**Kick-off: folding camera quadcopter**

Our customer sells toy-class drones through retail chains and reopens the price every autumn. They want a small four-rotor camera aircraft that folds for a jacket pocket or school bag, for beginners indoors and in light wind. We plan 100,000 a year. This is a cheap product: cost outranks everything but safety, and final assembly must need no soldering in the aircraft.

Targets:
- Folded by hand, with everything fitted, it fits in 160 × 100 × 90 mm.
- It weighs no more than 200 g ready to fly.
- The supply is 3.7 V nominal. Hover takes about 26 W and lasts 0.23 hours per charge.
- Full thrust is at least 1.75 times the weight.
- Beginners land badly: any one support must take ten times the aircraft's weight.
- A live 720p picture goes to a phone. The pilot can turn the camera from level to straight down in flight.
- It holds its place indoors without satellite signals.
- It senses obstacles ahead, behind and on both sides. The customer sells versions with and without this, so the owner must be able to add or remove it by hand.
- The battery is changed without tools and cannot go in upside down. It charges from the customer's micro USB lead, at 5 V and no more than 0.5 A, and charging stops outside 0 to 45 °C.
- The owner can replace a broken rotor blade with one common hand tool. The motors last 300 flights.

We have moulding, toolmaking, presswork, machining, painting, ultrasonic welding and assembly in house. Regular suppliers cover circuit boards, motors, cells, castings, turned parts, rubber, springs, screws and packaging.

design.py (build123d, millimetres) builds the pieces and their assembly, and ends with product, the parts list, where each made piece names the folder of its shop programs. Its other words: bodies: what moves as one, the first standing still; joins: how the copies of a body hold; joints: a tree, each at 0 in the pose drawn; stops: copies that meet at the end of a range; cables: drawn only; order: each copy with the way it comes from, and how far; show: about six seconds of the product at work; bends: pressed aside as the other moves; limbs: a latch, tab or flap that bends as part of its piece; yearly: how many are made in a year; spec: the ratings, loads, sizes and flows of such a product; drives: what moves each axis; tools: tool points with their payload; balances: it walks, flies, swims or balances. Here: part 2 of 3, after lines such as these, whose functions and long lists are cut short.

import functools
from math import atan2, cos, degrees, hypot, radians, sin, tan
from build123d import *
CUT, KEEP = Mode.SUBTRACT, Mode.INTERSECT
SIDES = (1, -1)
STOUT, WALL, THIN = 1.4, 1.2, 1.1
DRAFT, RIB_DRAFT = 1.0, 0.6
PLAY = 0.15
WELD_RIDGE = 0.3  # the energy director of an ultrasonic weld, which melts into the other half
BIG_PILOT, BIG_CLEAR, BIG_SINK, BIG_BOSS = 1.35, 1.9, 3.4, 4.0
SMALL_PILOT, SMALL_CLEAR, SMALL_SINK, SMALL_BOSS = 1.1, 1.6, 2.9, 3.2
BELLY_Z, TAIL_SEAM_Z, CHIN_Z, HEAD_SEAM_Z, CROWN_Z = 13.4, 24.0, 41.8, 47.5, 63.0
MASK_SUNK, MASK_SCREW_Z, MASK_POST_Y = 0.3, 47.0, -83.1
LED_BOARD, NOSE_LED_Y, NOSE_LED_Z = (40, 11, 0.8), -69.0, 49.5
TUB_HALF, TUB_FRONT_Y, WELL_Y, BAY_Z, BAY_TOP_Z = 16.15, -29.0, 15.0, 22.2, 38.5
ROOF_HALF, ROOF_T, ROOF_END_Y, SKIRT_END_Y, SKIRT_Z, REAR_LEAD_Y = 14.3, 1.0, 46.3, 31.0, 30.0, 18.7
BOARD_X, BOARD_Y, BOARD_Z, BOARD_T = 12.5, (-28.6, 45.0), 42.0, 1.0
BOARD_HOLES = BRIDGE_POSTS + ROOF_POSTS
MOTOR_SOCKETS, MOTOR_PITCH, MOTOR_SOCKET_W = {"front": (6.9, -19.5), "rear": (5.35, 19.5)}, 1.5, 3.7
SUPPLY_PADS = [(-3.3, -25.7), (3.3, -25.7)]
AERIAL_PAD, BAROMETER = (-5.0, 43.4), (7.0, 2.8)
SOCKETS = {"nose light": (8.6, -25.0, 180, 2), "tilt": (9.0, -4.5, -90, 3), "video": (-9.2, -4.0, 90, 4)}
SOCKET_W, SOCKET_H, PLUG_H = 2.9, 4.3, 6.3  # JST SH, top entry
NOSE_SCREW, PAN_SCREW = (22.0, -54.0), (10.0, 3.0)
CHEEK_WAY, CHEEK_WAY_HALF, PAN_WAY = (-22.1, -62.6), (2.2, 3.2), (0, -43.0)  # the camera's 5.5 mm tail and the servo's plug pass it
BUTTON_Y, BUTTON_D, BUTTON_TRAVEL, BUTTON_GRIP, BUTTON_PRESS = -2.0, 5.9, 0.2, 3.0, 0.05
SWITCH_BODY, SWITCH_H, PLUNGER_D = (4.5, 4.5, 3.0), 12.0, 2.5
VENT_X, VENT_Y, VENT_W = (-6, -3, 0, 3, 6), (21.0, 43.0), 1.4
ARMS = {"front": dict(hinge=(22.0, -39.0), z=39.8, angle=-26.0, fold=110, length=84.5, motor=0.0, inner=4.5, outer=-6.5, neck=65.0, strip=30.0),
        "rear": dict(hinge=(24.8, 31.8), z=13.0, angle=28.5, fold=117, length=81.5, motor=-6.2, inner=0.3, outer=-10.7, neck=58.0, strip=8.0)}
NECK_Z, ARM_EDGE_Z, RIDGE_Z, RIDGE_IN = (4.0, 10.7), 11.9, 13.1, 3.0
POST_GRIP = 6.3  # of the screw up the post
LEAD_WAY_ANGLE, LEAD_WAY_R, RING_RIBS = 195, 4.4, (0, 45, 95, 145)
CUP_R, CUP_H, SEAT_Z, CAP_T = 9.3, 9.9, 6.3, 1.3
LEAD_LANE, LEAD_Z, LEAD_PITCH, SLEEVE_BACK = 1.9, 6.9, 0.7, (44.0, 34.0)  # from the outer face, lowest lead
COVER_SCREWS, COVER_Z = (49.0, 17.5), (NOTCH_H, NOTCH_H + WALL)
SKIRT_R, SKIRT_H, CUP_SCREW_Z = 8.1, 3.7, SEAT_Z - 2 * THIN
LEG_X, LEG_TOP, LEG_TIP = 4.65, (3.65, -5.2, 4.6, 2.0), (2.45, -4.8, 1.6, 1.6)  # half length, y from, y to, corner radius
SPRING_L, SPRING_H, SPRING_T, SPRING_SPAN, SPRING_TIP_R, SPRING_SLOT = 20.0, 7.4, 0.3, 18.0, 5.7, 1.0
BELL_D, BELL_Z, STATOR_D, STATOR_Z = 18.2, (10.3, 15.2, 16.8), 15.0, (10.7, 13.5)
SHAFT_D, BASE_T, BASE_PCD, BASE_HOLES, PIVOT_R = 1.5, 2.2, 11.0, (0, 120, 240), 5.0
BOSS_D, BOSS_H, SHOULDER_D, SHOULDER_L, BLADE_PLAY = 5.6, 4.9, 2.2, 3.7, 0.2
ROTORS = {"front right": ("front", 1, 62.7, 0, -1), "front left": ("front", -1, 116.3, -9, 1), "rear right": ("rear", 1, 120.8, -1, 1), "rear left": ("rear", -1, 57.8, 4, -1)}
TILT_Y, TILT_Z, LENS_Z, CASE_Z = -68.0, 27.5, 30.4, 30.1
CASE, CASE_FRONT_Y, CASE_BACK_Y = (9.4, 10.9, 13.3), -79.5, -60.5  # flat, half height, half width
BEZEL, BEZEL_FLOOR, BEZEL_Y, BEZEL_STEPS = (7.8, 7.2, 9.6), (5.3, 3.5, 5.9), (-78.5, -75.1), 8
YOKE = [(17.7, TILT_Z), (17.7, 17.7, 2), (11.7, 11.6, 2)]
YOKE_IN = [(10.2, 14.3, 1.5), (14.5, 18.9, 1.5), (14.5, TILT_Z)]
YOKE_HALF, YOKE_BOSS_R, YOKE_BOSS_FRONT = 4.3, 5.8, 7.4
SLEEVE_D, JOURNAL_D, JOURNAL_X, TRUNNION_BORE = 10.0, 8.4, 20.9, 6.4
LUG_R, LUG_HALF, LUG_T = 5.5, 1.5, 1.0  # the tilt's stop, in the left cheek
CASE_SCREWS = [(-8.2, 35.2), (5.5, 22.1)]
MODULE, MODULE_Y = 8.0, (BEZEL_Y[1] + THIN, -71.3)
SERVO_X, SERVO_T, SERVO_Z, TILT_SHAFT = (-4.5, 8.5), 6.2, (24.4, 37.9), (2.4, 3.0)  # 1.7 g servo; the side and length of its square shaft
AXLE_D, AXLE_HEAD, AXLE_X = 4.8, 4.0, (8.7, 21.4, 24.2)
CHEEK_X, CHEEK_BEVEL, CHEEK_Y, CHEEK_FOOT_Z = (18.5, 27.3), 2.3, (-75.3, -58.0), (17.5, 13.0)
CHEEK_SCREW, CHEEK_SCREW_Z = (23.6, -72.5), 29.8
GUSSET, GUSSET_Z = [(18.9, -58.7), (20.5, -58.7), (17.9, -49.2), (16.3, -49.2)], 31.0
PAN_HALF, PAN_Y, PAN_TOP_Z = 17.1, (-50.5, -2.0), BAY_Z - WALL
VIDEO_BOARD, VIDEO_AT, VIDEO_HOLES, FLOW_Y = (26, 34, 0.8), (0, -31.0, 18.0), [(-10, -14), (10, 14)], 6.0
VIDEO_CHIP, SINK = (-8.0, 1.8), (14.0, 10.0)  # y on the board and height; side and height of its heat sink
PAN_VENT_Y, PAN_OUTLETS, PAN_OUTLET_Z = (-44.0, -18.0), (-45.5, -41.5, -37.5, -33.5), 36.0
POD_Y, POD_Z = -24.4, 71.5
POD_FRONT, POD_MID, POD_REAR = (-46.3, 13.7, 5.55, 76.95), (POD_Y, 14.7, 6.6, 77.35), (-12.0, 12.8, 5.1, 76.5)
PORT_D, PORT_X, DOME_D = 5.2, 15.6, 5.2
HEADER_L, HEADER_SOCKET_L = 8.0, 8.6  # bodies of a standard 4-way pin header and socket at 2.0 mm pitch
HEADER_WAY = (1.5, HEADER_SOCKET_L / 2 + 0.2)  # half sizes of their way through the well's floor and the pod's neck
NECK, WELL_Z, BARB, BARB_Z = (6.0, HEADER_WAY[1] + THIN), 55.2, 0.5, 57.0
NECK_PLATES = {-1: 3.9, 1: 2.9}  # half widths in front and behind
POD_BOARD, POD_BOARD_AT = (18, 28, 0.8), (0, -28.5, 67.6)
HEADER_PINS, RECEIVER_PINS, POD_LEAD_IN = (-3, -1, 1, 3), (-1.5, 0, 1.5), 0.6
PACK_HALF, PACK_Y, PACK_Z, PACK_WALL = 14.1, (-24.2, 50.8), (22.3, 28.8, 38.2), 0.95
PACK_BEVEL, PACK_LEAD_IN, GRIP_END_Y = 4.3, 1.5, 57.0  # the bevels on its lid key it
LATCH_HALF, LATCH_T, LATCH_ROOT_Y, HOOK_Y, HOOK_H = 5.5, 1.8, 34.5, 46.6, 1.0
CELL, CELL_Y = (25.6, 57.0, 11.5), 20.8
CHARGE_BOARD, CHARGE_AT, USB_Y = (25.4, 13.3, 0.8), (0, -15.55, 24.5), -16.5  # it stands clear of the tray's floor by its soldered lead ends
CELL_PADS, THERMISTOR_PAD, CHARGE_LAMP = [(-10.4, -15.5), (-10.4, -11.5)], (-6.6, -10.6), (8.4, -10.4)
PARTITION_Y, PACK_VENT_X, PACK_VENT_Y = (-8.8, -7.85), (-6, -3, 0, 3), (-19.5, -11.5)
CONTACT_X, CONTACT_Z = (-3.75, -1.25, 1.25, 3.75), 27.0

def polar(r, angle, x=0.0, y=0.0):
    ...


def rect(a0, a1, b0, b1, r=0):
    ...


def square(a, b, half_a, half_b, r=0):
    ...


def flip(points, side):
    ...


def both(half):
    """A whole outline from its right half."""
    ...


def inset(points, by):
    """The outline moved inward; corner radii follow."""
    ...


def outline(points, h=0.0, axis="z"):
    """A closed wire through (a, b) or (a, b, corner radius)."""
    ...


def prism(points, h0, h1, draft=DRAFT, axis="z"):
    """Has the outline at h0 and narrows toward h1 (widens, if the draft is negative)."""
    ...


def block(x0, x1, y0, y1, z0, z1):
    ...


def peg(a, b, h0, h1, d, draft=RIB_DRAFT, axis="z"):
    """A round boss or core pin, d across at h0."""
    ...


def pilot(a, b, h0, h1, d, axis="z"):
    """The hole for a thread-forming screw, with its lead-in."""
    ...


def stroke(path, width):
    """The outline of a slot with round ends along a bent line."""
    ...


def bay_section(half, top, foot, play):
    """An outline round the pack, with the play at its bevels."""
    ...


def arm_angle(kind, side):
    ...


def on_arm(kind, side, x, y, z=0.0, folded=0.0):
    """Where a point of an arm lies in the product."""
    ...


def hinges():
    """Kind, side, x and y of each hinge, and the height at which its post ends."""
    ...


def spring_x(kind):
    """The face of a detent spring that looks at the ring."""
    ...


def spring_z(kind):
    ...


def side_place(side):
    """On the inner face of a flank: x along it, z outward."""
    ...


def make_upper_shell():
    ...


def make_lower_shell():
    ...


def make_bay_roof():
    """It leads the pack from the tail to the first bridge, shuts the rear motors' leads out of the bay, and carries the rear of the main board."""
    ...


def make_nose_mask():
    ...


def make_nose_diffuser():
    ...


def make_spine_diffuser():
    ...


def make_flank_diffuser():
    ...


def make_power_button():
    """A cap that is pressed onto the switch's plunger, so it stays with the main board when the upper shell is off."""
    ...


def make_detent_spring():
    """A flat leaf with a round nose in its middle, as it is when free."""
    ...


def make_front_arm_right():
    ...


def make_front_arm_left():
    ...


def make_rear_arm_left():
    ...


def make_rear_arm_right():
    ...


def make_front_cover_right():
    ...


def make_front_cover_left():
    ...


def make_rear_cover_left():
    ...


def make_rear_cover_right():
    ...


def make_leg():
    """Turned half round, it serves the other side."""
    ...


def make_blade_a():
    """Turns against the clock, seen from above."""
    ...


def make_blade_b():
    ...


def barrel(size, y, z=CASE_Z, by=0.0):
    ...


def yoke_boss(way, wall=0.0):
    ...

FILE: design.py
def trunnions_and_yoke(way):
    """The half of the trunnions and of the yoke that lies on one side of the tilt axis."""
    half = block(-30, 30, TILT_Y, TILT_Y + 12 * way, 0, 50)
    steps = [(CASE[2] - 1.2, YOKE[0][0], SLEEVE_D), (YOKE[0][0], CHEEK_X[0] - PLAY, JOURNAL_D + 1), (CHEEK_X[0] - PLAY, JOURNAL_X, JOURNAL_D)]
    frame = YOKE + flip(YOKE, -1)[::-1] + flip(YOKE_IN, -1)[::-1] + YOKE_IN
    return [prism(inset(frame, 0.04), TILT_Y, TILT_Y + way * YOKE_HALF, DRAFT, "y"), yoke_boss(way), *(peg(TILT_Y, TILT_Z, s * a, s * b, d, 0, "x") & half for s in SIDES for a, b, d in steps)]


def trunnion_bores():
    """The right one clears the tilt axle; the left one takes the leads of the camera and of the servo."""
    return [peg(TILT_Y, TILT_Z, start, end, TRUNNION_BORE, 0, "x") for start, end in ((SERVO_X[1], 22), (-8.1, -22))]


def make_camera_front():
    mouth, floor = BEZEL_Y
    with BuildPart() as part:
        add(Solid.make_loft([barrel(CASE, TILT_Y), barrel(CASE, CASE_FRONT_Y + 0.6, by=0.2), barrel(CASE, CASE_FRONT_Y, by=0.55)], True))
        add(trunnions_and_yoke(-1))
        add(block(-JOURNAL_X, LUG_T - JOURNAL_X, TILT_Y - LUG_R, TILT_Y, TILT_Z - LUG_HALF, TILT_Z + LUG_HALF))
        with BuildPart(mode=CUT):
            add([Solid.make_loft([barrel(CASE, TILT_Y, by=THIN), barrel(CASE, mouth + THIN, by=THIN + 0.17)], True), yoke_boss(-1, THIN)])
            add(Solid.make_loft([barrel(BEZEL, mouth + 0.5, LENS_Z, -1.2), barrel(BEZEL_FLOOR, floor + THIN, LENS_Z, -0.8)], True), mode=CUT)
        # Seat for the camera module, and screw bosses
        add(prism(square(0, LENS_Z, MODULE / 2 + 1.35, MODULE / 2 + 1.35), MODULE_Y[1] - 0.6, floor - 1, -RIB_DRAFT, "y"))
        add(prism(square(0, LENS_Z, MODULE / 2 + 0.08, MODULE / 2 + 0.08), floor + THIN, TILT_Y, -RIB_DRAFT, "y"), mode=CUT)
        add([peg(x, z, TILT_Y, mouth + 0.6, SMALL_BOSS, -RIB_DRAFT, "y") for x, z in CASE_SCREWS])
        # Lip, and the stepped bezel round the lens
        add(Solid.make_loft([barrel(CASE, CASE_FRONT_Y, by=1.45), barrel(CASE, mouth, by=1.7)], True), mode=CUT)
        for k in range(BEZEL_STEPS):
            size = [a + (b - a) * k / (BEZEL_STEPS - 1) for a, b in zip(BEZEL, BEZEL_FLOOR)]
            add(Solid.extrude(Face(barrel(size, mouth, LENS_Z)), (0, (floor - mouth) * (k + 1) / BEZEL_STEPS, 0)), mode=CUT)
        add(peg(0, LENS_Z, -80, TILT_Y, 4.6, 0, "y"), mode=CUT)
        add([*trunnion_bores(), *(pilot(x, z, TILT_Y, TILT_Y - 5.5, SMALL_PILOT, "y") for x, z in CASE_SCREWS)], mode=CUT)
    return part.part


def case_sink(x, z):
    return peg(x, z, TILT_Y + THIN, CASE_BACK_Y + 1, SMALL_SINK, -RIB_DRAFT, "y")


def make_camera_back():
    with BuildPart() as part:
        add(Solid.make_loft([barrel(CASE, TILT_Y), barrel(CASE, CASE_BACK_Y, CASE_Z - 0.4, 0.7)], True))
        add(trunnions_and_yoke(1))
        add([Solid.make_loft([barrel(CASE, TILT_Y, by=THIN), barrel(CASE, CASE_BACK_Y - THIN, CASE_Z - 0.35, THIN + 0.6)], True), yoke_boss(1, THIN)], mode=CUT)
        # Screw bosses, and the servo's pocket with the two ribs that it lies on and a notch for its lead
        pocket, floor = rect(*SERVO_X, *SERVO_Z), TILT_Y + SERVO_T / 2
        with BuildPart():
            add([peg(x, z, TILT_Y, CASE_BACK_Y - 0.5, SMALL_SINK + 1.9, -RIB_DRAFT, "y") for x, z in CASE_SCREWS])
            add([prism(rect(x, SERVO_X[1] + THIN, z, CASE_Z + CASE[1]), TILT_Y, CASE_BACK_Y - 0.5, -RIB_DRAFT, "y")
                 for x, z in ((SERVO_X[0] - THIN, SERVO_Z[0] - THIN), (CASE_SCREWS[0][0], CASE_SCREWS[0][1] - 2.2))])
            add(Solid.make_loft([barrel(CASE, TILT_Y, by=0.5), barrel(CASE, CASE_BACK_Y, CASE_Z - 0.4, 1.2)], True), mode=KEEP)
        add(prism(pocket, CASE_BACK_Y - THIN, TILT_Y, -RIB_DRAFT, "y"), mode=CUT)
        add([prism(square(x, sum(SERVO_Z) / 2, 0.5, 7.2), floor, CASE_BACK_Y - 0.5, -RIB_DRAFT, "y") for x in (SERVO_X[0] + 2.5, SERVO_X[1] - 2.5)])
        add(prism(square(SERVO_X[0] - 0.6, TILT_Z, 1.2, 1.6), TILT_Y + 1.2, TILT_Y, -DRAFT, "y"), mode=CUT)
        add([*trunnion_bores(), *(case_sink(x, z) for x, z in CASE_SCREWS), *(peg(x, z, TILT_Y, CASE_BACK_Y, SMALL_CLEAR, 0, "y") for x, z in CASE_SCREWS)], mode=CUT)
    return part.part


def make_tilt_axle():
    """Keyed in the right cheek, it holds the servo's shaft still, so that the servo turns itself and the camera."""
    tip, neck, end = AXLE_X
    side, seat = TILT_SHAFT[0] - 0.04, SERVO_X[1] + TILT_SHAFT[1] + 0.1
    with BuildPart() as part:
        add([peg(0, 0, neck, tip, AXLE_D, axis="x"), prism(square(0, 0, AXLE_HEAD / 2, AXLE_HEAD / 2, 0.5), neck, end, 0, "x")])
        add([prism(square(0, 0, side / 2, side / 2), tip, seat, 0, "x"), prism(square(0, 0, side / 2, side / 2), tip + 0.3, tip, -30, "x"), peg(0, 0, end, seat + THIN, 2.2, axis="x")], mode=CUT)
    return part.part


def cheek(side, way, wall=0.0):
    """A cheek above (way 1) or below (-1) the tilt axis; with wall, the room in it."""
    def profile(x, by):
        front, top = CHEEK_Y[0] + by, CHIN_Z - by
        p = lambda y, z: Vector(side * x, y, z)
        corners = [p(-66.6 + 0.4 * by, top), p(-55, top), p(-55, CHEEK_FOOT_Z[1] + by), p(-71.5 + 0.6 * by, CHEEK_FOOT_Z[0] + 0.85 * by)]
        return Wire([*(Edge.make_line(a, b) for a, b in zip(corners, corners[1:])), Edge.make_three_point_arc(corners[3], p(front, TILT_Z), corners[0])])

    knee = CHEEK_X[1] - CHEEK_BEVEL - 0.4 * wall
    body = Solid.make_loft([profile(17, wall), profile(knee, wall), profile(knee + CHEEK_BEVEL + 0.5, wall + CHEEK_BEVEL + 0.6)], True)
    seam, lean = inset(rect(*CHEEK_X, -80, CHEEK_Y[1]), wall), 16 * tan(radians(DRAFT))
    far = inset(seam, lean)
    if way > 0 and not wall:  # under the top plate its back is drafted the other way
        far = far[:2] + [(x, y + 2 * lean) for x, y, _ in far[2:]]
    return body & Solid.make_loft([outline(flip(seam, side), TILT_Z), outline(flip(far, side), TILT_Z + 16 * way)], True)


def cheek_fittings(side, way):
    """Screw boss; on the right the saddle of the tilt axle, on the left the stops for level and for straight down."""
    x, y = CHEEK_SCREW
    body = peg(side * x, y, TILT_Z, TILT_Z + 14 * way, SMALL_SINK + 1.9 if way > 0 else SMALL_BOSS + 0.6, -RIB_DRAFT)
    if side > 0:
        body += prism(rect(21.8, 23.2, y, -63.8), TILT_Z, TILT_Z + 14.5 * way, -RIB_DRAFT)
    elif way > 0:
        body += prism(rect(-x + 1, -CHEEK_X[0], CHEEK_Y[0], TILT_Y - JOURNAL_D / 2), TILT_Z + LUG_HALF, CHIN_Z, -RIB_DRAFT)
    else:
        body += prism(rect(-JOURNAL_X - 0.3, -CHEEK_X[0], TILT_Y + LUG_HALF + 0.02, TILT_Y + LUG_HALF + 1.6), TILT_Z - JOURNAL_D / 2 + 0.6, CHEEK_FOOT_Z[1], -RIB_DRAFT)
    return body & cheek(side, way, THIN / 2)


def cheek_bores(side):
    journal = peg(TILT_Y, TILT_Z, side * 17, side * (JOURNAL_X + 0.3), JOURNAL_D + 0.2, 0, "x")
    return [journal, prism(square(TILT_Y, TILT_Z, AXLE_HEAD / 2 + 0.05, AXLE_HEAD / 2 + 0.05), JOURNAL_X, AXLE_X[2] + 0.3, 0, "x")] if side > 0 else [journal]


def pan_outlets():
    """Notches in the pan's rim, up under the head, through which the video board's warm air leaves."""
    return [prism(square(0, y, PAN_HALF + 2, 1), PAN_OUTLET_Z, CHIN_Z + 1, -2) for y in PAN_OUTLETS]


def pan(wall=0.0):
    front, back = PAN_Y
    tongue = TUB_HALF - STOUT - 0.4
    half = [(PAN_HALF, front + 0.4, 2), (PAN_HALF, back - 0.2), (tongue, back - 0.2), (tongue, WELL_Y - 0.4, 1.5)]
    return prism(inset(both(half), wall), BELLY_Z + wall, CHIN_Z + wall, -DRAFT)


def cheek_sink(side):
    return peg(side * CHEEK_SCREW[0], CHEEK_SCREW[1], CHEEK_SCREW_Z, CHIN_Z, SMALL_SINK, -RIB_DRAFT)


def make_camera_cradle():
    with BuildPart() as part:
        add(pan())
        add(prism([(-30, PAN_TOP_Z), (30, PAN_TOP_Z), (30, 50), (-30, 50)], TUB_FRONT_Y - 0.1, 30, 0, "y") - prism(rect(-40, 40, -60, TUB_FRONT_Y + 0.3), PAN_TOP_Z - 1, 51), mode=CUT)
        add(prism(both([(CHEEK_X[0] + 0.4, -57), (CHEEK_X[0] + 0.4, -59), (CHEEK_X[1] - CHEEK_BEVEL, -59), (CHEEK_X[1] - CHEEK_BEVEL, -49, 2)]), CHIN_Z - WALL, CHIN_Z, 0))
        add([prism(flip(GUSSET, s), CHIN_Z - WALL, GUSSET_Z) for s in SIDES])
        add(pan(THIN), mode=CUT)
        for s in SIDES:
            add(cheek(s, 1))
            add(cheek(s, 1, THIN), mode=CUT)
            add(cheek_fittings(s, 1))
            add([*cheek_bores(s), cheek_sink(s), peg(s * CHEEK_SCREW[0], CHEEK_SCREW[1], TILT_Z, CHIN_Z, SMALL_CLEAR, 0)], mode=CUT)
            # Screws to the lower shell
            add(peg(s * NOSE_SCREW[0], NOSE_SCREW[1], 40, CHIN_Z, BIG_CLEAR, 0), mode=CUT)
            add(peg(s * PAN_SCREW[0], PAN_SCREW[1], BELLY_Z + 0.5, BELLY_Z + 2.8, BIG_SINK + 2))
            add([peg(s * PAN_SCREW[0], PAN_SCREW[1], BELLY_Z, BELLY_Z + 2.8 - THIN, BIG_SINK + 0.1), peg(s * PAN_SCREW[0], PAN_SCREW[1], BELLY_Z, 17, BIG_CLEAR, 0)], mode=CUT)
        # Cable way, bosses for the video board, seat and window for the flow camera, vents
        add([prism(square(*CHEEK_WAY, *CHEEK_WAY_HALF, 0.6), 39, CHIN_Z, 0), *pan_outlets()], mode=CUT)
        for a, b in VIDEO_HOLES:
            add(peg(a, VIDEO_AT[1] + b, BELLY_Z + 0.5, VIDEO_AT[2], SMALL_BOSS + 0.2))
            add(pilot(a, VIDEO_AT[1] + b, VIDEO_AT[2], BELLY_Z + 0.9, SMALL_PILOT), mode=CUT)
            add(peg(-a, VIDEO_AT[1] + b, BELLY_Z + 0.5, VIDEO_AT[2], 1.8))
        add(prism(square(0, FLOW_Y, MODULE / 2 + 1.1, MODULE / 2 + 1.1), BELLY_Z + 0.5, BELLY_Z + 4))
        add([prism(square(0, FLOW_Y, MODULE / 2 + 0.1, MODULE / 2 + 0.1), BELLY_Z + THIN, 19, -DRAFT), peg(0, FLOW_Y, BELLY_Z, 16, 4.6, 0)], mode=CUT)
        add([prism(stroke([(x, y) for y in PAN_VENT_Y], VENT_W), BELLY_Z - 1, BELLY_Z + 2, 0) for x in VENT_X], mode=CUT)
    return part.part


def cheek_cap(side):
    with BuildPart() as part:
        add(cheek(side, -1))
        add(cheek(side, -1, THIN), mode=CUT)
        add(cheek_fittings(side, -1))
        # Tongue that locates it in the cheek
        back = CHEEK_Y[1] - THIN
        add([prism(flip(rect(CHEEK_X[0] + THIN + 0.15, CHEEK_X[1] - THIN - 0.15, back - 1.4, back - 0.1), side), TILT_Z, TILT_Z + 1.5, 2),
             prism(flip(rect(CHEEK_X[0] + 0.5, CHEEK_X[1] - 0.5, back - 1.4, back + 0.5), side), TILT_Z, CHEEK_FOOT_Z[1], -RIB_DRAFT) & cheek(side, -1, THIN / 2)])
        add([*cheek_bores(side), pilot(side * CHEEK_SCREW[0], CHEEK_SCREW[1], TILT_Z, TILT_Z - 4.3, SMALL_PILOT)], mode=CUT)
    return part.part


def make_cheek_cap_right():
    return cheek_cap(1)


def make_cheek_cap_left():
    return cheek_cap(-1)


# Obstacle pod
def pod_section(row, wall=0.0, y=None):
    """Two round lobes, with a sunken strip between them on top."""
    wide, high, strip, flat = row[1] - wall, row[2] - wall, row[3] - wall, row[1] - row[2] + 0.3
    p = lambda x, z: Vector(x, row[0] if y is None else y, z)
    top = [p(-flat, POD_Z + high), p(-7.2, strip), p(7.2, strip), p(flat, POD_Z + high)]
    return Wire([*(Edge.make_line(a, b) for a, b in zip(top, top[1:])), Edge.make_three_point_arc(top[3], p(wide, POD_Z), p(flat, POD_Z - high)),
                 Edge.make_line(p(flat, POD_Z - high), p(-flat, POD_Z - high)), Edge.make_three_point_arc(p(-flat, POD_Z - high), p(-wide, POD_Z), top[0])])


def pod_half(end, way):
    """One of the two cups that meet at the pod's widest section."""
    half, inner_y = block(-30, 30, POD_Y, POD_Y + 40 * way, 50, 85), end[0] - way * (THIN + 0.6)
    board_z, (wide, deep) = POD_BOARD_AT[2], NECK
    with BuildPart() as part:
        add(Solid.make_loft([pod_section(POD_MID), pod_section(end, y=end[0] - 0.4 * way), pod_section(end, 0.25)], True))
        add([(peg(POD_Y, POD_Z, s * 13, s * (PORT_X - 0.4), PORT_D, 0, "x") + peg(POD_Y, POD_Z, s * (PORT_X - 0.4), s * PORT_X, PORT_D, 45, "x")) & half for s in SIDES])
        # Neck and clips
        plate = NECK_PLATES[way]
        add(prism(both([(plate - POD_LEAD_IN, WELL_Z), (plate, WELL_Z + POD_LEAD_IN), (plate, 65.9)]), POD_Y + way * (deep - THIN), POD_Y + way * deep, DRAFT, "y"))
        add(prism([(POD_Y + way * (deep - 0.5), WELL_Z), (POD_Y + way * deep, WELL_Z), (POD_Y + way * deep, WELL_Z + 1)], -wide, wide, 0, "x"), mode=CUT)
        add(prism(rect(-plate, plate, 64.7, 65.9), POD_Y + way * (deep - THIN), POD_Y, DRAFT, "y"))
        clip = [(wide - 1, 65.7), (wide - 1, WELL_Z + 0.1), (wide - 0.1, WELL_Z + 0.1), (wide + PLAY + BARB, BARB_Z - 0.45), (wide, BARB_Z + 0.1), (wide, 65.7)]
        add([prism(flip(clip, s), POD_Y, POD_Y + way * 2.9, 0, "y") for s in SIDES])
        add(Solid.make_loft([pod_section(POD_MID, THIN), pod_section(end, THIN - 0.07, inner_y)], True), mode=CUT)
        add(Solid.make_loft([pod_section(end, 1.15), pod_section(end, 1.3, end[0] - 0.6 * way)], True), mode=CUT)
        # Forks that hold the board
        fork_y = POD_BOARD_AT[1] + way * (POD_BOARD[1] / 2 - 1.5)
        for s in SIDES:
            add(prism(rect(s * 6 - 0.5, s * 6 + 0.5, board_z - 1.0, board_z + 2.4), fork_y, inner_y + way * 0.3, -RIB_DRAFT, "y"))
            add(block(s * 5, s * 7, POD_Y, fork_y + way * 1.6, board_z - 0.02, board_z + 1.0), mode=CUT)
        add([peg(POD_Y, POD_Z, -20, 20, 3.2, 0, "x"), peg(0, POD_Y, POD_Z, 85, DOME_D + 0.2, 0), block(-HEADER_WAY[0], HEADER_WAY[0], POD_Y, POD_Y + way * HEADER_WAY[1], 60, 67.5)], mode=CUT)
        if way < 0:  # four ribs end in tongues that locate the other cup
            room = Solid.make_loft([pod_section(POD_MID, 0.5), pod_section(end, 0.5, inner_y - 0.3)], True)
            for s, t in ((s, t) for s in SIDES for t in (45, -45)):
                rib = lambda reach: flip([polar(r, t + e, POD_MID[1] - POD_MID[2], POD_Z) for r, e in ((4, -10), (reach, -7), (reach, 7), (4, 10))], s)
                add([prism(rib(6.5), POD_Y, end[0], -RIB_DRAFT, "y") & room, prism(rib(5.35), POD_Y, POD_Y + 1, 4, "y")])
        else:
            add(peg(0, POD_Z, end[0] - 1, end[0] + 0.6, PORT_D, DRAFT, "y"))
            # Energy director along the rim
            outer, inner = (Solid.make_loft([pod_section(POD_MID, THIN / 2 + e * 0.25), pod_section(POD_MID, THIN / 2 + e * 0.05, POD_Y - WELD_RIDGE)], True) for e in (-1, 1))
            add(outer - inner - [block(-20, 20, -30, -20, POD_Z - 2.8, POD_Z + 2.8), block(-3.2, 3.2, -30, -20, 60, 85)])
        add(peg(0, POD_Z, inner_y - way, end[0] + 2 * way, 3.2 if way > 0 else 5.15, 0, "y"), mode=CUT)
    return part.part


def make_pod_front():
    return pod_half(POD_FRONT, -1)


def make_pod_rear():
    return pod_half(POD_REAR, 1)

# Battery
def pack(z, wall=0.0):
    """The tray or the lid, from the seam to height z; with wall, the room in it. Both have a lead-in at the front, and the lid its bevels."""
    (front, back), (low, seam, top) = PACK_Y, PACK_Z
    side_view = [(front - 1, low + 1.6), (front + 1.6, low - 1), (back + 2, low - 1), (back + 2, top + 1), (front + PACK_LEAD_IN + 1, top + 1), (front - 1, top - PACK_LEAD_IN - 1)]
    body = prism(inset(rect(-PACK_HALF, PACK_HALF, front, back, 1.6), wall), seam, z)
    if z > seam or not wall:
        body &= prism(inset(side_view, wall), -20, 20, 0, "x")
    return body & prism(both(bay_section(PACK_HALF + 1, top + 1, low - 1, -wall)), front - 1, back + 1, 0, "y")


def pack_windows():
    """Notches in the tray's rim for the contact socket and the micro USB socket."""
    floor = CHARGE_AT[2] + CHARGE_BOARD[2]
    return [prism(rect(-5.6, 5.6, -30, PACK_Y[0] + 1.5), floor, PACK_Z[1] + 1, -DRAFT), prism(rect(12.6, 20, USB_Y - 4.2, USB_Y + 4.2), floor - 0.2, PACK_Z[1] + 1, -DRAFT)]


def pack_vents(z0, z1):
    """Slots under and over the charger."""
    return [prism(stroke([(x, y) for y in PACK_VENT_Y], WALL), z0, z1, 0) for x in PACK_VENT_X]


def make_battery_tray():
    low, seam, top = PACK_Z
    rim, inner = rect(-PACK_HALF, PACK_HALF, *PACK_Y, 1.6), PACK_HALF - PACK_WALL - 0.08
    with BuildPart() as part:
        add(pack(low))
        add(pack(low + PACK_WALL, PACK_WALL), mode=CUT)
        # Energy director along the rim
        ridge = prism(inset(rim, PACK_WALL / 2 - 0.25), seam, seam + WELD_RIDGE, 35) - prism(inset(rim, PACK_WALL / 2 + 0.25), seam, seam + WELD_RIDGE, -35)
        add(ridge - block(-LATCH_HALF - 1.2, LATCH_HALF + 1.2, PACK_Y[1] - 2, PACK_Y[1], seam, top))
        # Wall that closes the lid under its latch, and the ribbed lip that a finger takes from below while the thumb presses the latch
        add(prism(rect(-LATCH_HALF - 0.9, LATCH_HALF + 0.9, PACK_Y[1] - THIN, PACK_Y[1] - 0.02), seam - 0.5, top - LATCH_T - 1.6, RIB_DRAFT))
        add(prism(rect(-8, 8, PACK_Y[1] - 0.6, GRIP_END_Y, 0.3), seam, seam - STOUT))
        add([prism(square(0, GRIP_END_Y - 0.6 - 2.3 * k, 7.9, 0.55), seam - 1, seam - STOUT - deep, 3) for k, deep in enumerate((1.6, 0.7))])
        # Partition between charger and cell; its ends and two tongues at the front locate the lid. Ledges for the board; the left rear one ends before the cell's pad
        add([prism(rect(-PACK_HALF + 0.5, PACK_HALF - 0.5, *PARTITION_Y), seam - 0.1, low + 0.5, -RIB_DRAFT), prism(rect(-inner, inner, *PARTITION_Y), seam - 0.1, seam + 2.5, 0)])
        for s in SIDES:
            add(prism(flip(rect(8, 12, PACK_Y[0] + 0.5, PACK_Y[0] + 3), s), low + 0.5, CHARGE_AT[2], 0))
            add([prism(flip(rect(7, 11, PACK_Y[0] + start, PACK_Y[0] + 1.9), s), seam - 0.1, z, draft) for start, z, draft in ((0.5, low + 0.5, -RIB_DRAFT), (PACK_WALL + 0.08, seam + 1.5, 0))])
            add(prism(flip(rect(8, 12, PARTITION_Y[0] - (1.7 if s > 0 else 0.9), PARTITION_Y[0] + 0.3), s), low + 0.5, CHARGE_AT[2], 0))
        add([*pack_windows(), *pack_vents(low - 1, low + 1.2)], mode=CUT)
    return part.part


def latch_slot():
    return prism(rect(-LATCH_HALF - 1, LATCH_HALF + 1, LATCH_ROOT_Y, 60), PACK_Z[2] + 0.1, PACK_Z[1] - 1, -RIB_DRAFT)


def make_battery_lid():
    top, pad = PACK_Z[2], PACK_Y[1]
    with BuildPart() as part:
        add(pack(top))
        add(pack(top - PACK_WALL, PACK_WALL), mode=CUT)
        # The lid is as thick as the latch from side to side where that is rooted
        add(prism([(LATCH_ROOT_Y - 11, top - 0.5), (LATCH_ROOT_Y - 7, top - LATCH_T), (LATCH_ROOT_Y + 3, top - LATCH_T), (LATCH_ROOT_Y + 6, top - 0.5)], -15, 15, 0, "x") & pack(top - 0.3, 0.3))
        add([latch_slot(), peg(*CHARGE_LAMP, top - 2, top, 1.2, 0), *pack_vents(top - 2, top + 1)], mode=CUT)
        ribs = [(GRIP_END_Y - 2 * k - dy, top + dz) for k in range(3) for dy, dz in ((0.1, 1.2), (1.1, 1.2), (1.3, 0.6), (1.9, 0.6))]
        tongue = [(LATCH_ROOT_Y - 1, top - LATCH_T), (pad + 1, top - LATCH_T), (pad + 3, top - 1), (GRIP_END_Y, top - 1), *ribs, (pad - 0.3, top), (HOOK_Y, top),
                  (HOOK_Y - 0.05, top + HOOK_H), (HOOK_Y - 0.6, top + HOOK_H), (HOOK_Y - 3, top), (LATCH_ROOT_Y - 1, top)]
        add(prism(tongue, -LATCH_HALF, LATCH_HALF, 0, "x"))
    return part.part


# Circuit boards, bare
def board(points, thickness, holes=()):
    with BuildPart() as part:
        with BuildSketch():
            add(Face(outline(points)))
            for x, y, d in holes:
                with Locations((x, y)):
                    Circle(d / 2, mode=CUT)
        extrude(amount=thickness)
    return part.part


MAIN_OUTLINE = rect(-BOARD_X, BOARD_X, *BOARD_Y, 1)
LED_OUTLINE, POD_OUTLINE, CHARGE_OUTLINE = (square(0, 0, size[0] / 2, size[1] / 2, r) for size, r in ((LED_BOARD, 0.5), (POD_BOARD, 1), (CHARGE_BOARD, 1)))


def screw_holes(places):
    return [(x, y, SMALL_CLEAR) for x, y in places]


def make_main_board():
    return board(MAIN_OUTLINE, BOARD_T, screw_holes(BOARD_HOLES))


def make_led_board():
    return board(LED_OUTLINE, LED_BOARD[2])


def make_pod_board():
    return board(POD_OUTLINE, POD_BOARD[2])


def make_charge_board():
    return board(CHARGE_OUTLINE, CHARGE_BOARD[2])


# Bought: 1503 outrunner
def make_motor_base():
    with BuildPart() as part:
        add(prism([(*polar(r, t + e), c) for t in BASE_HOLES for r, e, c in ((7.3, -13, 1.3), (7.3, 13, 1.3), (3.3, 60, 4))], SEAT_Z, SEAT_Z + BASE_T, 0))
        add(peg(0, 0, SEAT_Z - 0.8, STATOR_Z[1], 5.0, 0))
        add([peg(0, 0, 0, 8.6, 4, 0), peg(0, 0, 0, 20, 3, 0), peg(0, 0, STATOR_Z[1] - 2, 20, 4, 0)], mode=CUT)
        add([peg(*polar(BASE_PCD / 2, t), 0, 20, 1.6, 0) for t in BASE_HOLES], mode=CUT)
    return part.part


def make_motor_stator():
    with BuildPart() as part:
        with BuildSketch(Plane.XY.offset(STATOR_Z[0])):
            Circle(STATOR_D / 2)
            Circle(STATOR_D / 2 - 0.6, mode=CUT)
            with PolarLocations(STATOR_D / 2, 9, 20):
                Rectangle(2, 1.2, mode=CUT)
            with PolarLocations(5, 9):
                Rectangle(4.4, 1.2)
            Circle(3.4)
            Circle(2.5, mode=CUT)
        extrude(amount=STATOR_Z[1] - STATOR_Z[0])
    return part.part


def make_motor_winding():
    low, high = STATOR_Z
    with BuildPart() as part:
        add([prism(rect(-1.25, 1.25, low - 0.7, high + 0.6, 0.6), 3.6, 6.7, 0, "x").rotate(Axis.Z, 40 * k) for k in range(9)])
        add(peg(0, 0, low - 1.5, low - 0.5, 11, 0) - peg(0, 0, 0, 20, 8, 0))
        add([block(3, 7, -0.6, 0.6, low, high).rotate(Axis.Z, 40 * k) for k in range(9)], mode=CUT)
    return part.part


def make_motor_bearing():
    """681XZZ, 1.5 x 4 x 2."""
    with BuildPart() as part:
        Cylinder(2, 2, align=(Align.CENTER, Align.CENTER, Align.MIN))
        Hole(SHAFT_D / 2 + 0.015)
    return part.part


def make_motor_shaft():
    with BuildPart() as part:
        add([peg(0, 0, 5.8, BELL_Z[2] + 0.2, SHAFT_D, 0), peg(0, 0, 6.15, 6.55, 2.8, 0)])  # with its clip
    return part.part


def make_motor_ring():
    with BuildPart() as part:
        add(peg(0, 0, BELL_Z[0], BELL_Z[2] - 0.1, BELL_D, 0))
        add(peg(0, 0, 0, 20, BELL_D - 1.0, 0), mode=CUT)
        add(peg(0, 0, BELL_Z[1], BELL_Z[1] + 0.15, BELL_D + 1, 0) - peg(0, 0, 0, 20, BELL_D - 0.2, 0), mode=CUT)  # the seam round the bell
    return part.part


def make_motor_magnets():
    with BuildPart() as part:
        with BuildSketch(Plane.XY.offset(STATOR_Z[0] - 0.2)):
            Circle(BELL_D / 2 - 0.5)
            Circle(STATOR_D / 2 + 0.2, mode=CUT)
            with PolarLocations(STATOR_D / 2 + 0.4, 12):
                Rectangle(1, 0.8, mode=CUT)
        extrude(amount=STATOR_Z[1] - STATOR_Z[0] + 0.4)
    return part.part


def make_motor_top():
    with BuildPart() as part:
        with BuildSketch(Plane.XY.offset(BELL_Z[1])) as windows:
            Circle(BELL_D / 2 - 1.4)
            Rectangle(BELL_D, 1.6, mode=CUT)
            Rectangle(1.3, BELL_D, mode=CUT)
            Circle(2.1, mode=CUT)
            with Locations((PIVOT_R, 0), (-PIVOT_R, 0)):
                Circle(1.9, mode=CUT)
            fillet(windows.vertices().filter_by(lambda v: hypot(v.X, v.Y) > 7.5 and abs(v.X) < 1), 0.8)
        cutters = extrude(amount=2, mode=Mode.PRIVATE)
        add([peg(0, 0, BELL_Z[1], BELL_Z[2], BELL_D - 1.0, 0), peg(0, 0, BELL_Z[2] - 0.1, BELL_Z[2], BELL_D - 0.2, 0), peg(0, 0, STATOR_Z[1] + 0.05, BELL_Z[2], 2.6, 0)])
        add([cutters, peg(0, 0, 0, 20, SHAFT_D, 0), *(peg(s * PIVOT_R, 0, 0, 20, 1.6, 0) for s in SIDES)], mode=CUT)
    return part.part


# Bought: screws
def cross_recess(top, span, depth):
    return [Solid.make_loft([outline(square(0, 0, a, b), top + 0.01), outline(square(0, 0, min(a, 0.3), min(b, 0.3)), top - depth)], True) for a, b in ((span / 2, 0.2), (0.2, span / 2))]


def pan_screw(d, length, head, high, point):
    with BuildPart() as part:
        with BuildSketch(Plane.XZ):
            Polygon((0, -length), (0.15 if point > 0.5 else 0.6, -length), (d / 2, point - length), (d / 2, 0), (head / 2, 0), (head / 2, 0.55 * high), (0.34 * head, high), (0, high), align=None)
        revolve(axis=Axis.Z)
        add(cross_recess(high, 0.55 * head, 0.6 * high), mode=CUT)
    return part.part


def make_shell_screw():
    return pan_screw(1.7, 5, 3.2, 1.4, 1.36)


def make_hinge_screw():
    return pan_screw(1.7, 10, 3.2, 1.4, 1.36)


def make_nose_screw():
    return pan_screw(1.7, 7, 3.2, 1.4, 1.36)


def make_cover_screw():
    return pan_screw(1.4, 5, 2.7, 1.15, 1.12)


def make_cheek_screw():
    return pan_screw(1.4, 6, 2.7, 1.15, 1.12)


def make_board_screw():
    return pan_screw(1.4, 4, 2.7, 1.15, 1.12)


def make_motor_screw():
    return pan_screw(1.6, 3, 3.2, 1.3, 0.2)


def make_cup_screw():
    return pan_screw(1.6, 4, 3.2, 1.3, 0.2)


def make_blade_screw():
    with BuildPart() as part:
        with BuildSketch(Plane.XZ):
            Polygon((0, -SHOULDER_L - 1.6), (0.8, -SHOULDER_L - 1.6), (0.8, -SHOULDER_L), (SHOULDER_D / 2, -SHOULDER_L), (SHOULDER_D / 2, 0), (1.85, 0), (1.85, 0.7), (1.4, 1.1), (0, 1.2), align=None)
        revolve(axis=Axis.Z)
        add(cross_recess(1.2, 2.6, 0.9), mode=CUT)
    return part.part


# Bought: cameras, tilt drive and electric parts; of these only the lens and the infrared parts show
def make_camera_module():
    """The lens looks along -z; the holder's face is at z = 0."""
    with BuildPart() as part:
        add([block(-MODULE / 2, MODULE / 2, -MODULE / 2, MODULE / 2, 0, MODULE_Y[1] - MODULE_Y[0]), peg(0, 0, 0, -1.0, 4.4, 0)])
        add(peg(0, 0, -1.0, -0.8, 3.8, 45), mode=CUT)
    return part.part


def make_camera_lens():
    with BuildPart() as part:
        with BuildSketch(Plane.XZ):
            with BuildLine():
                rim = Polyline((0, -1.25), (0, -0.8), (1.7, -0.8), (1.9, -1.0))
                ThreePointArc(rim @ 1, (1, -1.18), rim @ 0)
            make_face()
        revolve(axis=Axis.Z)
    return part.part


def make_flow_camera():
    with BuildPart() as part:
        add([block(-MODULE / 2, MODULE / 2, -MODULE / 2, MODULE / 2, 0, 3.8), peg(0, 0, 0, -0.9, 4.4, 0)])
    return part.part


def make_video_board():
    wide, long, thick = VIDEO_BOARD
    with BuildPart() as part:
        add(board(square(0, 0, wide / 2, long / 2, 1), thick, screw_holes(VIDEO_HOLES)))
        add([block(-7, 7, VIDEO_CHIP[0] - 7, VIDEO_CHIP[0] + 7, thick, thick + VIDEO_CHIP[1]), block(-3, 3, 13, 16.5, thick, thick + 2)])
        add([block(s * 8.5, s * 12, -10.5, -3, thick, thick + 4) for s in SIDES])
    return part.part


def make_heat_sink():
    side, high = SINK
    with BuildPart() as part:
        with BuildSketch(Plane.XZ):
            Rectangle(side, 1.2, align=(Align.CENTER, Align.MIN))
            with GridLocations((side - 0.7) / 5, 0, 6, 1):
                Rectangle(0.7, high, align=(Align.CENTER, Align.MIN))
        extrude(amount=side / 2, both=True)
    return part.part


def make_tilt_motor():
    with BuildPart() as part:
        add(block(*SERVO_X, -SERVO_T / 2, SERVO_T / 2, *(z - TILT_Z for z in SERVO_Z)))
        add(peg(0, 0, SERVO_X[1], SERVO_X[1] - 3, 3.66, 0, "x"), mode=CUT)
    return part.part


def make_tilt_shaft():
    side, length = TILT_SHAFT
    with BuildPart() as part:
        add([peg(0, 0, SERVO_X[1] - 2.95, SERVO_X[1] + 0.1, 3.6, 0, "x"), block(SERVO_X[1], SERVO_X[1] + length, -side / 2, side / 2, -side / 2, side / 2)])
    return part.part


def plug_outline(ways, pitch):
    """Keyed by a rib on one side."""
    half = ways * pitch / 2 + 0.4
    return [(-half, -0.9), (half, -0.9), (half, 0.6), (0.5, 0.6), (0.5, 1.0), (-0.5, 1.0), (-0.5, 0.6), (-half, 0.6)]


def socket(ways, pitch=1.0, wide=SOCKET_W):
    with BuildPart() as part:
        Box((ways + 2) * pitch, wide, SOCKET_H, align=(Align.CENTER, Align.CENTER, Align.MIN))
        add(prism(plug_outline(ways, pitch), 1, SOCKET_H, 0), mode=CUT)
    return part.part


def plug(ways, pitch=1.0):
    with BuildPart() as part:
        add([prism(inset(plug_outline(ways, pitch), -0.02), 1, SOCKET_H, 0), prism(square(0, 0, ways * pitch / 2 + 1, 1.2), SOCKET_H, PLUG_H, 0)])
    return part.part


def make_socket_2():
    return socket(2)


def make_socket_3():
    return socket(3)


def make_socket_4():
    return socket(4)


def make_motor_socket():
    return socket(3, MOTOR_PITCH, MOTOR_SOCKET_W)


def make_plug_2():
    return plug(2)


def make_plug_3():
    return plug(3)


def make_plug_4():
    return plug(4)


def make_motor_plug():
    return plug(3, MOTOR_PITCH)


def make_switch():
    with BuildPart() as part:
        Box(*SWITCH_BODY, align=(Align.CENTER, Align.CENTER, Align.MIN))
        add([peg(0, 0, 1.0, 2.0 + BUTTON_TRAVEL, 3.3, 0), peg(0, 0, 2.0, SWITCH_BODY[2], PLUNGER_D + 0.06, 0)], mode=CUT)
    return part.part


def make_switch_plunger():
    with BuildPart() as part:
        add([peg(0, 0, 1.0 + BUTTON_TRAVEL, 2.0 + BUTTON_TRAVEL, 3.2, 0), peg(0, 0, 2.0, SWITCH_H, PLUNGER_D, 0)])
    return part.part


def make_barometer_foam():
    with BuildPart() as part:
        Box(5.4, 5.4, 3, align=(Align.CENTER, Align.CENTER, Align.MIN))
        Box(3.2, 3.2, 1.3, align=(Align.CENTER, Align.CENTER, Align.MIN), mode=CUT)
    return part.part


def make_lead_sleeve():
    """Shrunk over a motor's three leads; it lies along +x from its middle lead."""
    with BuildPart() as part:
        with BuildSketch(Plane.YZ):
            SlotCenterToCenter(2 * LEAD_PITCH, 1.2, 90)
            SlotCenterToCenter(2 * LEAD_PITCH, 0.62, 90, mode=CUT)
        extrude(amount=SLEEVE_BACK[0] - SLEEVE_BACK[1])
    return part.part


def emitter(d, length, flat):
    """An infrared LED along +x from its base, with its legs bent down to the board."""
    drop = POD_Z - POD_BOARD_AT[2] - POD_BOARD[2]
    with BuildPart() as part:
        add(peg(0, 0, 0, length, d, 0, "x"))
        fillet(part.edges().sort_by(Axis.X)[-1], 0.4 if flat else d / 2 - 0.1)
        for s in SIDES:
            add(prism([(0.2, 0.2), (-1.2, 0.2), (-1.2, 0.4 - drop), (-2.8, 0.4 - drop), (-2.8, -drop), (-0.8, -drop), (-0.8, -0.2), (0.2, -0.2)], s * 0.7, s * 1.3, 0, "y"))
    return part.part


def make_front_emitter():
    return emitter(5, 6.2, True)


def make_side_emitter():
    return emitter(3, 4.6, False)


def make_ir_receiver():
    foot_z = POD_BOARD_AT[2] + POD_BOARD[2]
    with BuildPart() as part:
        add(peg(0, 0, 73.6, 80.1, DOME_D, 0))
        fillet(part.edges().sort_by(Axis.Z)[-1], DOME_D / 2 - 0.05)
        add([block(x - 0.3, x + 0.3, -0.2, y, foot_z, z) for x in RECEIVER_PINS for y, z in ((0.2, 74), (1.6, foot_z + 0.4))])
    return part.part


def make_receiver_sleeve():
    """Opaque, from the board to the pod's roof: no light from the emitters reaches the receiver inside the pod."""
    with BuildPart() as part:
        with BuildSketch(Plane.XY.offset(POD_BOARD_AT[2] + POD_BOARD[2])):
            Circle(DOME_D / 2 + 0.8)
            Circle(DOME_D / 2 - 0.02, mode=CUT)
        extrude(amount=POD_MID[3] - THIN - POD_BOARD_AT[2] - POD_BOARD[2])
    return part.part


def header_pins():
    return [block(-0.25, 0.25, y - 0.25, y + 0.25, WELL_Z - 1.5, POD_BOARD_AT[2]) for y in HEADER_PINS]


def make_pod_header():
    with BuildPart() as part:
        add([block(-1, 1, -HEADER_L / 2, HEADER_L / 2, 58, POD_BOARD_AT[2]), *header_pins()])
    return part.part


def make_pod_socket():
    with BuildPart() as part:
        add(block(-1.25, 1.25, -HEADER_SOCKET_L / 2, HEADER_SOCKET_L / 2, BOARD_Z + BOARD_T, WELL_Z + 1.5))
        add(header_pins(), mode=CUT)
    return part.part


def contact_blades():
    return [block(x - 0.25, x + 0.25, -25, -20.6, CONTACT_Z - 1.2, CONTACT_Z + 1.2) for x in CONTACT_X]


def make_battery_plug():
    with BuildPart() as part:
        add([block(-6, 6, -27.2, PACK_Y[0], BAY_Z, 30.2), block(-8.5, 8.5, -27.2, -26.55, BAY_Z, 30.2), *contact_blades()])
        add([block(x - 1.3, x + 1.3, y - 1.1, y + 1.1, 30.2, BOARD_Z) for x, y in SUPPLY_PADS])
    return part.part


def make_battery_socket():
    with BuildPart() as part:
        add(block(-5.5, 5.5, PACK_Y[0] + 0.1, -19.6, CHARGE_AT[2] + CHARGE_BOARD[2], PACK_Z[1] - 0.1))
        add(contact_blades(), mode=CUT)
    return part.part


def make_cell():
    with BuildPart() as part:
        Box(*CELL, align=(Align.CENTER, Align.CENTER, Align.MIN))
        fillet(part.edges().filter_by(Axis.Y), 2)
    return part.part


# Places
UP, DOWN, AHEAD, BEHIND = [0, 0, 1], [0, 0, -1], [0, -1, 0], [0, 1, 0]
FROM_BELOW, FROM_AHEAD, FROM_BEHIND = Rot(180, 0, 0), Rot(90, 0, 0), Rot(-90, 0, 0)
BOARD_TOP = BOARD_Z + BOARD_T
NOSE_LED_AT = Pos(0, NOSE_LED_Y, NOSE_LED_Z) * FROM_AHEAD
LED_PADS = [(-17, -1.3), (-17, 1.3)]
LENS_AT = Pos(0, MODULE_Y[0], LENS_Z) * FROM_BEHIND
# x, y and heading of the base of each infrared emitter: front, rear, right, left
EMITTERS = [(0, -41.4, -90), (0, -16.6, 90), (10.2, POD_Y, 0), (-10.2, POD_Y, 180)]


def arm_at(kind, side):
    return Location(on_arm(kind, side, 0, 0), (0, 0, arm_angle(kind, side)))


def motor_at(kind, side):
    return Location(on_arm(kind, side, ARMS[kind]["length"], ARMS[kind]["motor"]), (0, 0, arm_angle(kind, side)))


def bell_at(kind, side, angle, *_):
    return Location(motor_at(kind, side).position, (0, 0, angle))


def blades_at(rotor):
    return [bell_at(*rotor) * Rot(0, 0, turn) * Pos(PIVOT_R, 0, BELL_Z[2] + 0.03) * Rot(0, 0, rotor[3]) for turn in (0, 180)]


def socket_at(name):
    x, y, turn, _ = SOCKETS[name]
    return Location((x, y, BOARD_TOP), (0, 0, turn))


def motor_socket_at(kind, side):
    return Pos(side * MOTOR_SOCKETS[kind][0], MOTOR_SOCKETS[kind][1], BOARD_TOP)


if __name__ == "__main__":
    rotors = list(ROTORS.values())
    arms = [r[:2] for r in rotors]
    motors, bells = [motor_at(*a) for a in arms], [bell_at(*r) for r in rotors]
    leg, spring, flank_diffuser = make_leg(), make_detent_spring(), make_flank_diffuser()
    base, stator, winding, bearing = make_motor_base(), make_motor_stator(), make_motor_winding(), make_motor_bearing()
    shaft, ring, magnets, top = make_motor_shaft(), make_motor_ring(), make_motor_magnets(), make_motor_top()
    blade_a, blade_b, blade_screw, motor_screw, cup_screw = make_blade_a(), make_blade_b(), make_blade_screw(), make_motor_screw(), make_cup_screw()
    shell_screw, nose_screw, cover_screw, cheek_screw = make_shell_screw(), make_nose_screw(), make_cover_screw(), make_cheek_screw()
    hinge_screw, board_screw, side_emitter, sleeve = make_hinge_screw(), make_board_screw(), make_side_emitter(), make_lead_sleeve()
    motor_socket, motor_plug = make_motor_socket(), make_motor_plug()
    assembly = Compound(children=[
        Location() * make_lower_shell(),  # Lower shell-1
        Location() * make_upper_shell(),  # Upper shell-1
        Location() * make_bay_roof(),  # Bay roof-1
        Location() * make_nose_mask(),  # Nose mask-1
        Location() * make_nose_diffuser(),  # Nose diffuser-1
        Location() * make_spine_diffuser(),  # Spine diffuser-1
        *[side_place(s) * flank_diffuser for s in SIDES],  # Flank diffuser
        Pos(0, BUTTON_Y, 0) * make_power_button(),  # Power button-1
        arm_at("front", 1) * make_front_arm_right(),  # Front arm right-1
        arm_at("front", -1) * make_front_arm_left(),  # Front arm left-1
        arm_at("rear", 1) * make_rear_arm_right(),  # Rear arm right-1
        arm_at("rear", -1) * make_rear_arm_left(),  # Rear arm left-1
        arm_at("front", 1) * make_front_cover_right(),  # Front cover right-1
        arm_at("front", -1) * make_front_cover_left(),  # Front cover left-1
        arm_at("rear", 1) * make_rear_cover_right(),  # Rear cover right-1
        arm_at("rear", -1) * make_rear_cover_left(),  # Rear cover left-1
        *[motor_at("front", s) * Pos(LEG_X, 0, -CAP_T) * Rot(0, 0, 90 - 90 * s) * leg for s in SIDES],  # Leg
        *[Location((s * spring_x(kind), y, spring_z(kind) + SPRING_H / 2), (0, 0, 90 - 90 * s)) * spring for kind, s, _, y, _ in hinges()],  # Detent spring
        *[at * base for at in motors],  # Motor base
        *[at * stator for at in motors],  # Motor stator
        *[at * winding for at in motors],  # Motor winding
        *[at * Pos(0, 0, z) * bearing for at in motors for z in (6.6, STATOR_Z[1] - 2)],  # Motor bearing
        *[at * shaft for at in bells],  # Motor shaft
        *[at * ring for at in bells],  # Motor ring
        *[at * magnets for at in bells],  # Motor magnets
        *[at * top for at in bells],  # Motor top
        *[Location(on_arm(k, s, ARMS[k]["length"] - SLEEVE_BACK[0], ARMS[k]["outer"] + LEAD_LANE, LEAD_Z + LEAD_PITCH), (0, 0, arm_angle(k, s))) * sleeve for k, s in arms],  # Lead sleeve
        *[at * Pos(*polar(BASE_PCD / 2, BASE_HOLES[0]), SEAT_Z - THIN) * FROM_BELOW * motor_screw for at in motors],  # Motor screw
        *[at * Pos(*polar(BASE_PCD / 2, t), CUP_SCREW_Z) * FROM_BELOW * cup_screw for at in motors for t in BASE_HOLES[1:]],  # Cup screw
        *[at * blade_a for r in rotors if r[4] > 0 for at in blades_at(r)],  # Blade A
        *[at * blade_b for r in rotors if r[4] < 0 for at in blades_at(r)],  # Blade B
        *[at * Pos(0, 0, SHOULDER_L - 0.03) * blade_screw for r in rotors for at in blades_at(r)],  # Blade screw
        *[Pos(on_arm(k, s, ARMS[k]["length"] - back, (ARMS[k]["inner"] + ARMS[k]["outer"]) / 2, COVER_Z[0])) * FROM_BELOW * cover_screw for k, s in arms for back in COVER_SCREWS],  # Cover screw
        *[Pos(x, TILT_Y + THIN, z) * FROM_BEHIND * cover_screw for x, z in CASE_SCREWS],  # Case screw
        Pos(0, MASK_POST_Y - THIN, MASK_SCREW_Z) * FROM_AHEAD * cover_screw,  # Mask screw-1
        *[Pos(x, y, z - POST_GRIP) * FROM_BELOW * hinge_screw for _, _, x, y, z in hinges()],  # Hinge screw
        *[Pos(s * PAN_SCREW[0], PAN_SCREW[1], BELLY_Z + 2.8 - THIN) * FROM_BELOW * shell_screw for s in SIDES],  # Pan screw
        *[Pos(s * NOSE_SCREW[0], NOSE_SCREW[1], CHIN_Z - WALL) * FROM_BELOW * nose_screw for s in SIDES],  # Nose screw
        *[Pos(s * CHEEK_SCREW[0], CHEEK_SCREW[1], CHEEK_SCREW_Z) * cheek_screw for s in SIDES],  # Cheek screw
        *[Pos(x, y, BOARD_TOP) * board_screw for x, y in BOARD_HOLES],  # Board screw
        *[Pos(VIDEO_AT) * Pos(a, b, VIDEO_BOARD[2]) * board_screw for a, b in VIDEO_HOLES],  # Video screw
        Pos(0, 0, BOARD_Z) * make_main_board(),  # Main board-1
        NOSE_LED_AT * make_led_board(),  # LED board-1
        socket_at("nose light") * make_socket_2(),  # Socket 2-way-1
        socket_at("tilt") * make_socket_3(),  # Socket 3-way-1
        socket_at("video") * make_socket_4(),  # Socket 4-way-1
        socket_at("nose light") * make_plug_2(),  # Plug 2-way-1
        socket_at("tilt") * make_plug_3(),  # Plug 3-way-1
        socket_at("video") * make_plug_4(),  # Plug 4-way-1
        *[motor_socket_at(*a) * motor_socket for a in arms],  # Motor socket
        *[motor_socket_at(*a) * motor_plug for a in arms],  # Motor plug
        Pos(0, BUTTON_Y, BOARD_TOP) * make_switch(),  # Switch-1
        Pos(0, BUTTON_Y, BOARD_TOP) * make_switch_plunger(),  # Switch plunger-1
        Pos(*BAROMETER, BOARD_TOP) * make_barometer_foam(),  # Barometer foam-1
        Location() * make_camera_cradle(),  # Camera cradle-1
        Location() * make_cheek_cap_right(),  # Cheek cap right-1
        Location() * make_cheek_cap_left(),  # Cheek cap left-1
        Location() * make_camera_front(),  # Camera front-1
        Location() * make_camera_back(),  # Camera back-1
        LENS_AT * make_camera_module(),  # Camera module-1
        LENS_AT * make_camera_lens(),  # Camera lens-1
        Pos(0, TILT_Y, TILT_Z) * make_tilt_motor(),  # Tilt motor-1
        Pos(0, TILT_Y, TILT_Z) * make_tilt_shaft(),  # Tilt shaft-1
        Pos(0, TILT_Y, TILT_Z) * make_tilt_axle(),  # Tilt axle-1
        Pos(0, FLOW_Y, BELLY_Z + THIN) * make_flow_camera(),  # Flow camera-1
        Pos(VIDEO_AT) * make_video_board(),  # Video board-1
        Pos(VIDEO_AT) * Pos(0, VIDEO_CHIP[0], VIDEO_BOARD[2] + VIDEO_CHIP[1]) * make_heat_sink(),  # Heat sink-1
        Location() * make_pod_front(),  # Pod front-1
        Location() * make_pod_rear(),  # Pod rear-1
        Pos(POD_BOARD_AT) * make_pod_board(),  # Pod board-1
        Location((*EMITTERS[0][:2], POD_Z), (0, 0, EMITTERS[0][2])) * make_front_emitter(),  # Front emitter-1
        *[Location((x, y, POD_Z), (0, 0, turn)) * side_emitter for x, y, turn in EMITTERS[1:]],  # Side emitter
        Pos(0, POD_Y, 0) * make_ir_receiver(),  # Infrared receiver-1
        Pos(0, POD_Y, 0) * make_receiver_sleeve(),  # Receiver sleeve-1
        Pos(0, POD_Y, 0) * make_pod_header(),  # Pod header-1
        Pos(0, POD_Y, 0) * make_pod_socket(),  # Pod socket-1
        Location() * make_battery_tray(),  # Battery tray-1
        Location() * make_battery_lid(),  # Battery lid-1
        Pos(0, CELL_Y, PACK_Z[0] + PACK_WALL) * make_cell(),  # Cell-1
        Pos(CHARGE_AT) * make_charge_board(),  # Charge board-1
        Location() * make_battery_socket(),  # Battery socket-1
        Location() * make_battery_plug(),  # Battery plug-1
    ])


def many(name, first, last=None):
    return [f"{name}-{k}" for k in range(first, (last or first) + 1)]


def put(copies, way, travel):
    return {"put": [copies] if isinstance(copies, str) else copies, "from": way, "travel": travel}


def group(name, first, *steps):
    return {"group": name, "steps": [{"put": [first]}, *steps]}


def moulded(name, material, finish, **more):
    return {name: {"folder": name.lower().replace(" ", "_"), "material": material, "finish": finish, **more}}


def bought(name, what, finish, material, grams, **more):
    return {name: {"bought": what, "finish": finish, "material": material, "grams": grams, **more}}


def tapped(x, y, z0, z1):
    return {"male": False, "d": 1.6, "pitch": 0.35, "from": [x, y, z0], "to": [x, y, z1]}


def cable(d, finish, *points):
    """Each point is a body, a place and a heading."""
    return {"d": d, "finish": finish, "through": [[body, [round(v, 2) for v in at], [round(v, 3) for v in Vector(*way).normalized()]] for body, at, way in points]}

def motor_lead(name, k):
    """From the winding along the arm, round the hinge post, up out of the ring, and to its plug by a slack loop that lies halfway round the fold.
    The rear ones stay outside the bay's wall and roof. Each crimped contact passes the ring's slot before it is clicked into the plug."""
    kind, side = ROTORS[name][:2]
    a = ARMS[kind]
    end, lane, z, out = a["length"], a["outer"] + LEAD_LANE, LEAD_Z + LEAD_PITCH * k, LEAD_WAY_ANGLE + 18 * (k - 1)
    round_post = lambda t, h: ((*polar(LEAD_WAY_R + 0.05, t), h), (*polar(1, t - 90), 0))
    local = [((end - 4.6, a["motor"] + 1 - k, 9.3), (-1, 0, -0.8)), ((end - 9.5, a["motor"] - 1 - 0.2 * k, z), (-1, -0.4, 0)), ((end - 15, lane, z), (-1, 0, 0)),
             (((11 if kind == "rear" else 9), lane, z), (-1, 0, 0)), round_post(275, z - 1.2), round_post(out + 32, z - 1.2), ((*polar(LEAD_WAY_R + 0.05, out), z + 1.4), UP),
             ((*polar(LEAD_WAY_R + 0.05, out), NECK_Z[1] + 0.6), UP)]
    origin = Vector(on_arm(kind, side, 0, 0))
    points = [(f"{name} arm", on_arm(kind, side, *at), Vector(on_arm(kind, side, *way)) - origin) for at, way in local]
    (x, y), e, top = MOTOR_SOCKETS[kind], LEAD_PITCH * (k - 1), BOARD_TOP + PLUG_H
    pin, wall = x + MOTOR_PITCH * (1 - k), ROOF_HALF + ROOF_T + 0.4
    if kind == "front":
        rest = [((15.6, -44.4, 54.7 + e), (-1, -0.5, 0)), ((11.4, -41, 54.7 + e), (-0.1, 1, 0)), ((pin + 2, -27, 53), (-0.3, 1, -0.1)), ((pin, y, top), DOWN)]
    else:
        rest = [((19.6, 36.4, 28.2 + e), (-1, 0.5, 0.1)), ((17.2, 33.6, 28.6 + e), AHEAD), ((17.2, 22.6, 28.6 + e), AHEAD), ((wall + 0.1, REAR_LEAD_Y - e, 32.6), UP), ((wall, REAR_LEAD_Y - e, 34.5), UP),
                ((13.5, REAR_LEAD_Y - e, 39), (-0.2, 0, 1)), ((13.4, REAR_LEAD_Y + 3.5 - e, 43), UP), ((12.4, y + 2 - e, top + 1.5), (-0.6, -0.2, 1)), ((pin + 2, y + 0.4 - e / 2, top + 3 + e), (-1, -0.2, 0)), ((pin, y, top), DOWN)]
    points += [("body", (side * x, y, h), (side * u, v, w)) for (x, y, h), (u, v, w) in rest]
    return cable(0.6, ("red", "black", "yellow")[k] + " plastic", *points)
